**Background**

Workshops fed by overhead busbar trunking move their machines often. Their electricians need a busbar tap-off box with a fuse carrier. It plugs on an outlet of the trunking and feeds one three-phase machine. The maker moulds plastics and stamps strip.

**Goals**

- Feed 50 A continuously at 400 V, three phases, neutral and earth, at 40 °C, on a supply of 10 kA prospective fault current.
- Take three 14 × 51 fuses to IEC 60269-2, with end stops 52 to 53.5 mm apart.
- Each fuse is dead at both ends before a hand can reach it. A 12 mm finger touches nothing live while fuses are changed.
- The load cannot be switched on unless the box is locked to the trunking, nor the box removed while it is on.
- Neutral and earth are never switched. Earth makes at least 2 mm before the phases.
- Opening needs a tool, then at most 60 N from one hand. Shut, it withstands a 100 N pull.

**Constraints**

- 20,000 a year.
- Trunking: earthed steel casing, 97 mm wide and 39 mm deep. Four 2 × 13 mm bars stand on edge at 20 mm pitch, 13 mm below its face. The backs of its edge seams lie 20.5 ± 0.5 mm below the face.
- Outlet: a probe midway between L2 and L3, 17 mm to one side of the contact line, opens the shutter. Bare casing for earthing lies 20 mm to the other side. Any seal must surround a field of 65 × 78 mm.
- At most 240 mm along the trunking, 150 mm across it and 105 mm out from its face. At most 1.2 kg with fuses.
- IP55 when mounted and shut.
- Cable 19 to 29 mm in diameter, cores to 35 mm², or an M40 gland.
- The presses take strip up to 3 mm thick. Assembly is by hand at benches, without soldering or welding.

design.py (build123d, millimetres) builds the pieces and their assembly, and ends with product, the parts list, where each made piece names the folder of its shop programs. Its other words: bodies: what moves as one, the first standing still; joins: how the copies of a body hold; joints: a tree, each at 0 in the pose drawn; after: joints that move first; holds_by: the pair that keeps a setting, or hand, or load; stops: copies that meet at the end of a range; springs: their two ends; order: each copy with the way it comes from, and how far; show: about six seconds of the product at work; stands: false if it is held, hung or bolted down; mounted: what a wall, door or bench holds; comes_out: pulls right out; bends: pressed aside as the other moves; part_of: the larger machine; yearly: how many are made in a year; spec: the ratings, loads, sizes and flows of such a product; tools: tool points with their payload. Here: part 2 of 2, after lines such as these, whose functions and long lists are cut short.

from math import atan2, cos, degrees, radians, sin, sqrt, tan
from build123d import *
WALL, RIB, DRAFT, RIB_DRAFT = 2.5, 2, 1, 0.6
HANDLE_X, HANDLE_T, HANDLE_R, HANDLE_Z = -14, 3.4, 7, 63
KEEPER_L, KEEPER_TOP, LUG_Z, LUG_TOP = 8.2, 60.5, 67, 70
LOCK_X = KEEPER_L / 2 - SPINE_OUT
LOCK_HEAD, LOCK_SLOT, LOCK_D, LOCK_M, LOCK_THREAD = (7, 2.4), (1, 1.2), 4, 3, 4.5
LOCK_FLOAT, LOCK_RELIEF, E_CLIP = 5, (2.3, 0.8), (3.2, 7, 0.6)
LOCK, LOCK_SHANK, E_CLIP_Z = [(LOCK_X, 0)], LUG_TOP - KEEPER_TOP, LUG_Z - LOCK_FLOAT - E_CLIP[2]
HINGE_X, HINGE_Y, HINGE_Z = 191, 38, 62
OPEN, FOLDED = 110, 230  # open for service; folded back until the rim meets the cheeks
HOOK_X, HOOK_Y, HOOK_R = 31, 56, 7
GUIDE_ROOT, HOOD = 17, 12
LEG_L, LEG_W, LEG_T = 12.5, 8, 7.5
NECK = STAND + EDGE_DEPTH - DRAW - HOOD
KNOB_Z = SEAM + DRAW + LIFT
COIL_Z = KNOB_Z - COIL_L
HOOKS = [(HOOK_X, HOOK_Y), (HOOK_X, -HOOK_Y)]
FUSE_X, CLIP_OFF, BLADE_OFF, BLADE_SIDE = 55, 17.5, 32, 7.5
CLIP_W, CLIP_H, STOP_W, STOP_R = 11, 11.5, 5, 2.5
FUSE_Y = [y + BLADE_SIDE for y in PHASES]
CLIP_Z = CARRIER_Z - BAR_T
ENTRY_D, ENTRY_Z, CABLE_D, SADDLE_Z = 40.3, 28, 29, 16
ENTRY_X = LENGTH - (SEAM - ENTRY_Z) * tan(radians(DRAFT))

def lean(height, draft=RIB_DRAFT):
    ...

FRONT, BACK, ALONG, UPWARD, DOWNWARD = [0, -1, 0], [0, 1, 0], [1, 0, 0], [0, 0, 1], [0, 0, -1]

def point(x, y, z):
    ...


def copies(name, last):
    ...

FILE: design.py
def put(names, way, travel):
    return {"put": [names] if isinstance(names, str) else names, "from": way, "travel": travel}


def group(name, first, *steps):
    return {"group": name, "steps": [{"put": [first]}, *steps]}


def made(folder, material, finish, **more):
    return {"folder": folder, "material": material, "finish": finish, **more}


def pair(name, i):
    return [f"{name}-{2 * i - 1}", f"{name}-{2 * i}"]


def jaw_steps(i):
    return [put(f"Contact jaw-{i}", FRONT, 10), put(f"Jaw spring-{i}", [-1, 0, 0], 26), put(pair("Jaw rivet", i), BACK, 10)]


def plug_steps(i):
    return [put(f"Plug contact-{i}", BACK, 10), put(pair("Plug rivet", i), FRONT, 10)]


def terminal_steps(i, way=ALONG):
    return [put(f"Terminal-{i}", way, 20), put(f"Terminal screw-{i}", FRONT, 15)]


def blade_steps(i, blade):
    """Clip and blade are bolted metal to metal, then set on the carrier."""
    return [group(f"blade {i}", blade, put(f"Fuse clip-{i}", BACK, 40), put(f"Conical washer-{i}", BACK, 40), put(f"Clip screw-{i}", BACK, 45),
                  put(f"Clip nut-{i}", FRONT, 10)), put(f"@blade {i}", BACK, 30)]


GREY, INSIDE = "#7c7f82 plastic", "#3a3c3e plastic"
UNDONE = 10 * 360  # the lock screw is free after nine turns; one more brings its E-clip up to the lug
BLADES = copies("Supply blade", 3) + copies("Load blade", 3)

product = {
    "name": "Fused busbar tap-off box, 50 A",
    "yearly": 20000,
    "pieces": {
        "Base": made("base", "PC V0", GREY),
        "Cover": made("cover", "PC V0", GREY),
        "Label": made("label", "PET", "#c4e2ee plastic"),
        "Cover gasket": made("cover_gasket", "foam", "black rubber"),  # soft closed-cell EPDM
        "Outlet gasket": made("outlet_gasket", "foam", "black rubber"),  # soft closed-cell EPDM
        "Hook": made("hook", "PA6-GF30 V0", "#868888 plastic"),
        "Hook knob": made("knob", "PA6-GF30 V0", "#868888 plastic"),
        "Contact block": made("contact_block", "PA6-GF30 V0", INSIDE),
        "Fuse carrier": made("fuse_carrier", "PA6-GF30 V0", INSIDE),
        "Cable clamp": made("cable_clamp", "PA6-GF30 V0", INSIDE),
        "Supply shield": made("supply_shield", "PC V0", GREY),
        "Load shield": made("load_shield", "PC V0", GREY),
        "Supply link": made("supply_link", "copper ETP", "silver"),
        "Load link": made("load_link", "copper ETP", "silver"),
        "Neutral link": made("neutral_link", "copper ETP", "silver"),
        "Earth link": made("earth_link", "copper ETP", "tin"),
        "Supply blade": made("supply_blade", "copper ETP", "silver"),
        "Load blade": made("load_blade", "copper ETP", "silver"),
        "Contact jaw": made("contact_jaw", "copper CuCr1Zr", "silver", flexible=True),
        "Jaw spring": made("jaw_spring", "stainless spring steel 301", "stainless steel", flexible=True),
        "Plug contact": made("plug_contact", "phosphor bronze", "silver"),
        "Earth contact": made("earth_contact", "phosphor bronze", "tin"),
        "Fuse clip": made("fuse_clip", "beryllium copper", "silver", flexible=True),
        "Terminal": made("terminal", "brass C360", "nickel"),
        "Hinge pin": made("hinge_pin", "stainless steel 304", "stainless steel"),
        "Lock screw": made("lock_screw", "stainless steel 304", "stainless steel", threads=[
            {"male": True, "d": LOCK_M, "pitch": 0.5, "from": [0, 0, -LOCK_SHANK - LOCK_RELIEF[1]], "to": [0, 0, -LOCK_SHANK - LOCK_THREAD]}]),
        "Hook spring": made("hook_spring", "spring steel", "zinc steel"),
        "Fuse": {"bought": "cylindrical fuse 14x51 gG 50 A 500 V", "finish": "white ceramic", "material": "ceramic", "grams": 20},
        "Grommet": {"bought": "membrane grommet M40 EPDM", "finish": "grey rubber", "material": "rubber EPDM", "grams": 6},
        "E-clip": {"bought": "DIN6799 3.2"},
        "Insert": {"bought": "INSERT M3x5"},
        "Base insert": {"bought": "INSERT M3x5"},
        "Spring washer": {"bought": "DIN137 M3"},
        "Conical washer": {"bought": "conical spring washer DIN 6796 M3", "finish": "zinc steel", "material": "spring steel", "grams": 0.15},
        "Clip nut": {"bought": "ISO4032 M3"},
        **{f"{use} screw": {"bought": "ISO7045 M3x8"} for use in ("Clip", "Link holding")},
        "Terminal screw": {"bought": "ISO4026 M8x20", "finish": "zinc steel"},
        **{f"{use} rivet": {"bought": f"RIVET 2.5x{grip}", "finish": "copper"} for use, grip in (("Jaw", 3.8), ("Plug", 4), ("Earth", 3.7))},
        "Knob screw": {"bought": "TAPPING 2.9x13"},
        "Blade screw": {"bought": "TAPPING 2.9x8"},
        "Clamp screw": {"bought": "TAPPING 4.2x32"},
        **{f"{use} screw": {"bought": "TAPPING 3.5x9.5"} for use in ("Block", "Link", "Shield", "Carrier")},
    },
    "bodies": {
        "base": ["Base-1"],
        "cover": ["Cover-1", "Label-1", "Cover gasket-1", "Fuse carrier-1", *BLADES, *copies("Carrier screw", 4),
                  *copies("Fuse", 3), *[copy for name in ("Fuse clip", "Conical washer", "Clip screw", "Clip nut", "Blade screw") for copy in copies(name, 6)]],
        "lock": ["Lock screw-1", "E-clip-1"],
        **{f"hook {i}": [f"Hook-{i}", f"Hook knob-{i}", f"Knob screw-{i}"] for i in (1, 2)},
    },
    "joins": [
        ["Label-1", "Cover-1", "glue"], ["Cover gasket-1", "Cover-1", "glue"], ["Outlet gasket-1", "Base-1", "glue"],
        ["Grommet-1", "Base-1", "snap"], *[[pin, "Base-1", "press"] for pin in copies("Hinge pin", 2)],  # pins hold by a knurl
        *[[name, "Base-1", "press"] for name in ("Base insert-1", *copies("Insert", 2))],  # knurled and melted in
        *[[f"Fuse clip-{i + 1}", f"Fuse-{i % 3 + 1}", "clamp"] for i in range(6)],
    ],
    "joints": [
        # On the trunking the handle lands on the casing at 190 degrees, so no hand can lever on the hinges
        {"name": "open", "type": "hinge", "on": "base", "moves": "cover", "at": point(HINGE_X, 0, HINGE_Z), "axis": UPWARD,
         "range": [0, FOLDED], "after": {"unlock": UNDONE}, "holds_by": "hand"},
        {"name": "unlock", "type": "screw", "pitch": 0.5, "comes_out": True, "on": "cover", "moves": "lock", "at": point(LOCK_X, 0, LUG_TOP), "axis": FRONT,
         "range": [0, UNDONE], "holds_by": ["Lock screw-1", "Cover-1"]},
        # A knob that is turned 20 degrees or more also keeps the cover from shutting
        *[{"name": f"unhook {i}", "type": "hinge", "on": "base", "moves": f"hook {i}", "at": point(x, y, 0), "axis": FRONT, "range": [0, 90],
           "after": {"unlock": UNDONE, "open": OPEN}, "holds_by": [f"Hook spring-{i}", f"Hook knob-{i}"]} for i, (x, y) in enumerate(HOOKS, 1)],
    ],
    "stops": [
        *[{"joint": "open", "at": angle, "between": ["Cover-1", "Base-1"]} for angle in (0, FOLDED)],
        {"joint": "unlock", "at": 0, "between": ["Lock screw-1", "Cover-1"]}, {"joint": "unlock", "at": UNDONE, "between": ["E-clip-1", "Cover-1"]},
        *[{"joint": f"unhook {i}", "at": angle, "between": [f"Hook-{i}", "Base-1"]} for i in (1, 2) for angle in (0, 90)],
    ],
    "springs": [{"copy": f"Hook spring-{i}", "from": ["base", point(x, y, COIL_Z)], "to": [f"hook {i}", point(x, y, KNOB_Z)]} for i, (x, y) in enumerate(HOOKS, 1)],
    "bends": [[jaw, blade] for jaw, blade in zip(copies("Contact jaw", 6), BLADES)],  # each jaw takes its spring with it
    "order": [
        {"put": ["Base-1"]},
        put("Outlet gasket-1", BACK, 35), put("Grommet-1", ALONG, 20), put(["Base insert-1", *copies("Insert", 2)], FRONT, 65),
        group("earth", "Earth link-1", put("Earth contact-1", BACK, 10), put(pair("Earth rivet", 1), FRONT, 10), *terminal_steps(5, UPWARD)),
        put("@earth", FRONT, 95), put(copies("Spring washer", 2), FRONT, 70), put(copies("Link holding screw", 2), FRONT, 70),
        put("Contact block-1", FRONT, 70), put(copies("Block screw", 4), FRONT, 70),
        *[step for i in (1, 2, 3) for step in (
            group(f"supply {i}", f"Supply link-{i}", *jaw_steps(i), *plug_steps(i)), put(f"@supply {i}", FRONT, 90),
            group(f"load {i}", f"Load link-{i}", *jaw_steps(i + 3), *terminal_steps(i)), put(f"@load {i}", FRONT, 60))],
        group("neutral", "Neutral link-1", *plug_steps(4), *terminal_steps(4)),
        put("@neutral", FRONT, 90), put(copies("Link screw", 11), FRONT, 60),
        put("Supply shield-1", FRONT, 40), put("Load shield-1", FRONT, 40), put(copies("Shield screw", 4), FRONT, 40),
        put("Cable clamp-1", FRONT, 45), put(copies("Clamp screw", 2), FRONT, 60),
        put(copies("Hook", 2), BACK, 95), put(copies("Hook spring", 2), FRONT, 30),
        put(copies("Hook knob", 2), FRONT, 15), put(copies("Knob screw", 2), FRONT, 20),
        group("carrier", "Fuse carrier-1", *[step for i, blade in enumerate(BLADES, 1) for step in blade_steps(i, blade)], put(copies("Blade screw", 6), BACK, 45),
              put(copies("Fuse", 3), BACK, 35)),  # sold apart and clipped in by the fitter
        group("lid", "Cover-1", put("Cover gasket-1", BACK, 10), put("Label-1", FRONT, 20), put("@carrier", BACK, 25), put(copies("Carrier screw", 4), BACK, 50),
              put("Lock screw-1", FRONT, 40), put("E-clip-1", [-1, 0, 0], 15)),
        put("@lid", FRONT, 45), put("Hinge pin-1", UPWARD, 35), put("Hinge pin-2", DOWNWARD, 35),
    ],
    "show": [
        {"move": {"unlock": UNDONE}, "seconds": 0.8}, {"move": {"open": OPEN}, "seconds": 1.6},
        {"move": {"unhook 1": 90, "unhook 2": 90}, "seconds": 0.7}, {"move": {"unhook 1": 0, "unhook 2": 0}, "seconds": 0.7},
        {"move": {"open": 0}, "seconds": 1.6}, {"move": {"unlock": 0}, "seconds": 0.8},
    ],
    "stands": False,
    "mounted": ["Base-1"],  # the two hooks hold its pads against the trunking
    "part_of": "busbar trunking",
    "spec": {
        "volts": 400, "amps": 50, "hz": 50, "ka": 10, "watts_lost": 18, "ip": "IP55", "grams": 1055,  # with fuses; IP55 only when mounted and shut
        "mates": [["Fuse clip-2", "holder 14x51", point(FUSE_X, FUSE_Y[1], CLIP_Z - CLIP_H), ALONG], ["Fuse-2", "fuse 14x51"], ["Base-1", "busbar trunking 39x97"],
                  ["Base-1", "gland hole M40", point(ENTRY_X, 0, ENTRY_Z), [1, lean(1, DRAFT), 0]]],
        "loads": [{"on": "Cover-1", "newtons": 100, "way": FRONT, "at": point(HANDLE_X + HANDLE_T / 2, 0, HANDLE_Z)},  # a pull on the handle
                  {"on": "Hook-1", "newtons": 200, "way": BACK, "at": point(HOOK_X + 3, HOOK_Y + 3 - LEG_L, -HOOD - NECK)}],  # the seam, with the spring drawn to its stop
        "swap": {"pull": FRONT, "grip": "Base-1", "release": "unhook 1", "live": False, "tools": True},  # both hooks, with the cover open
    },
}
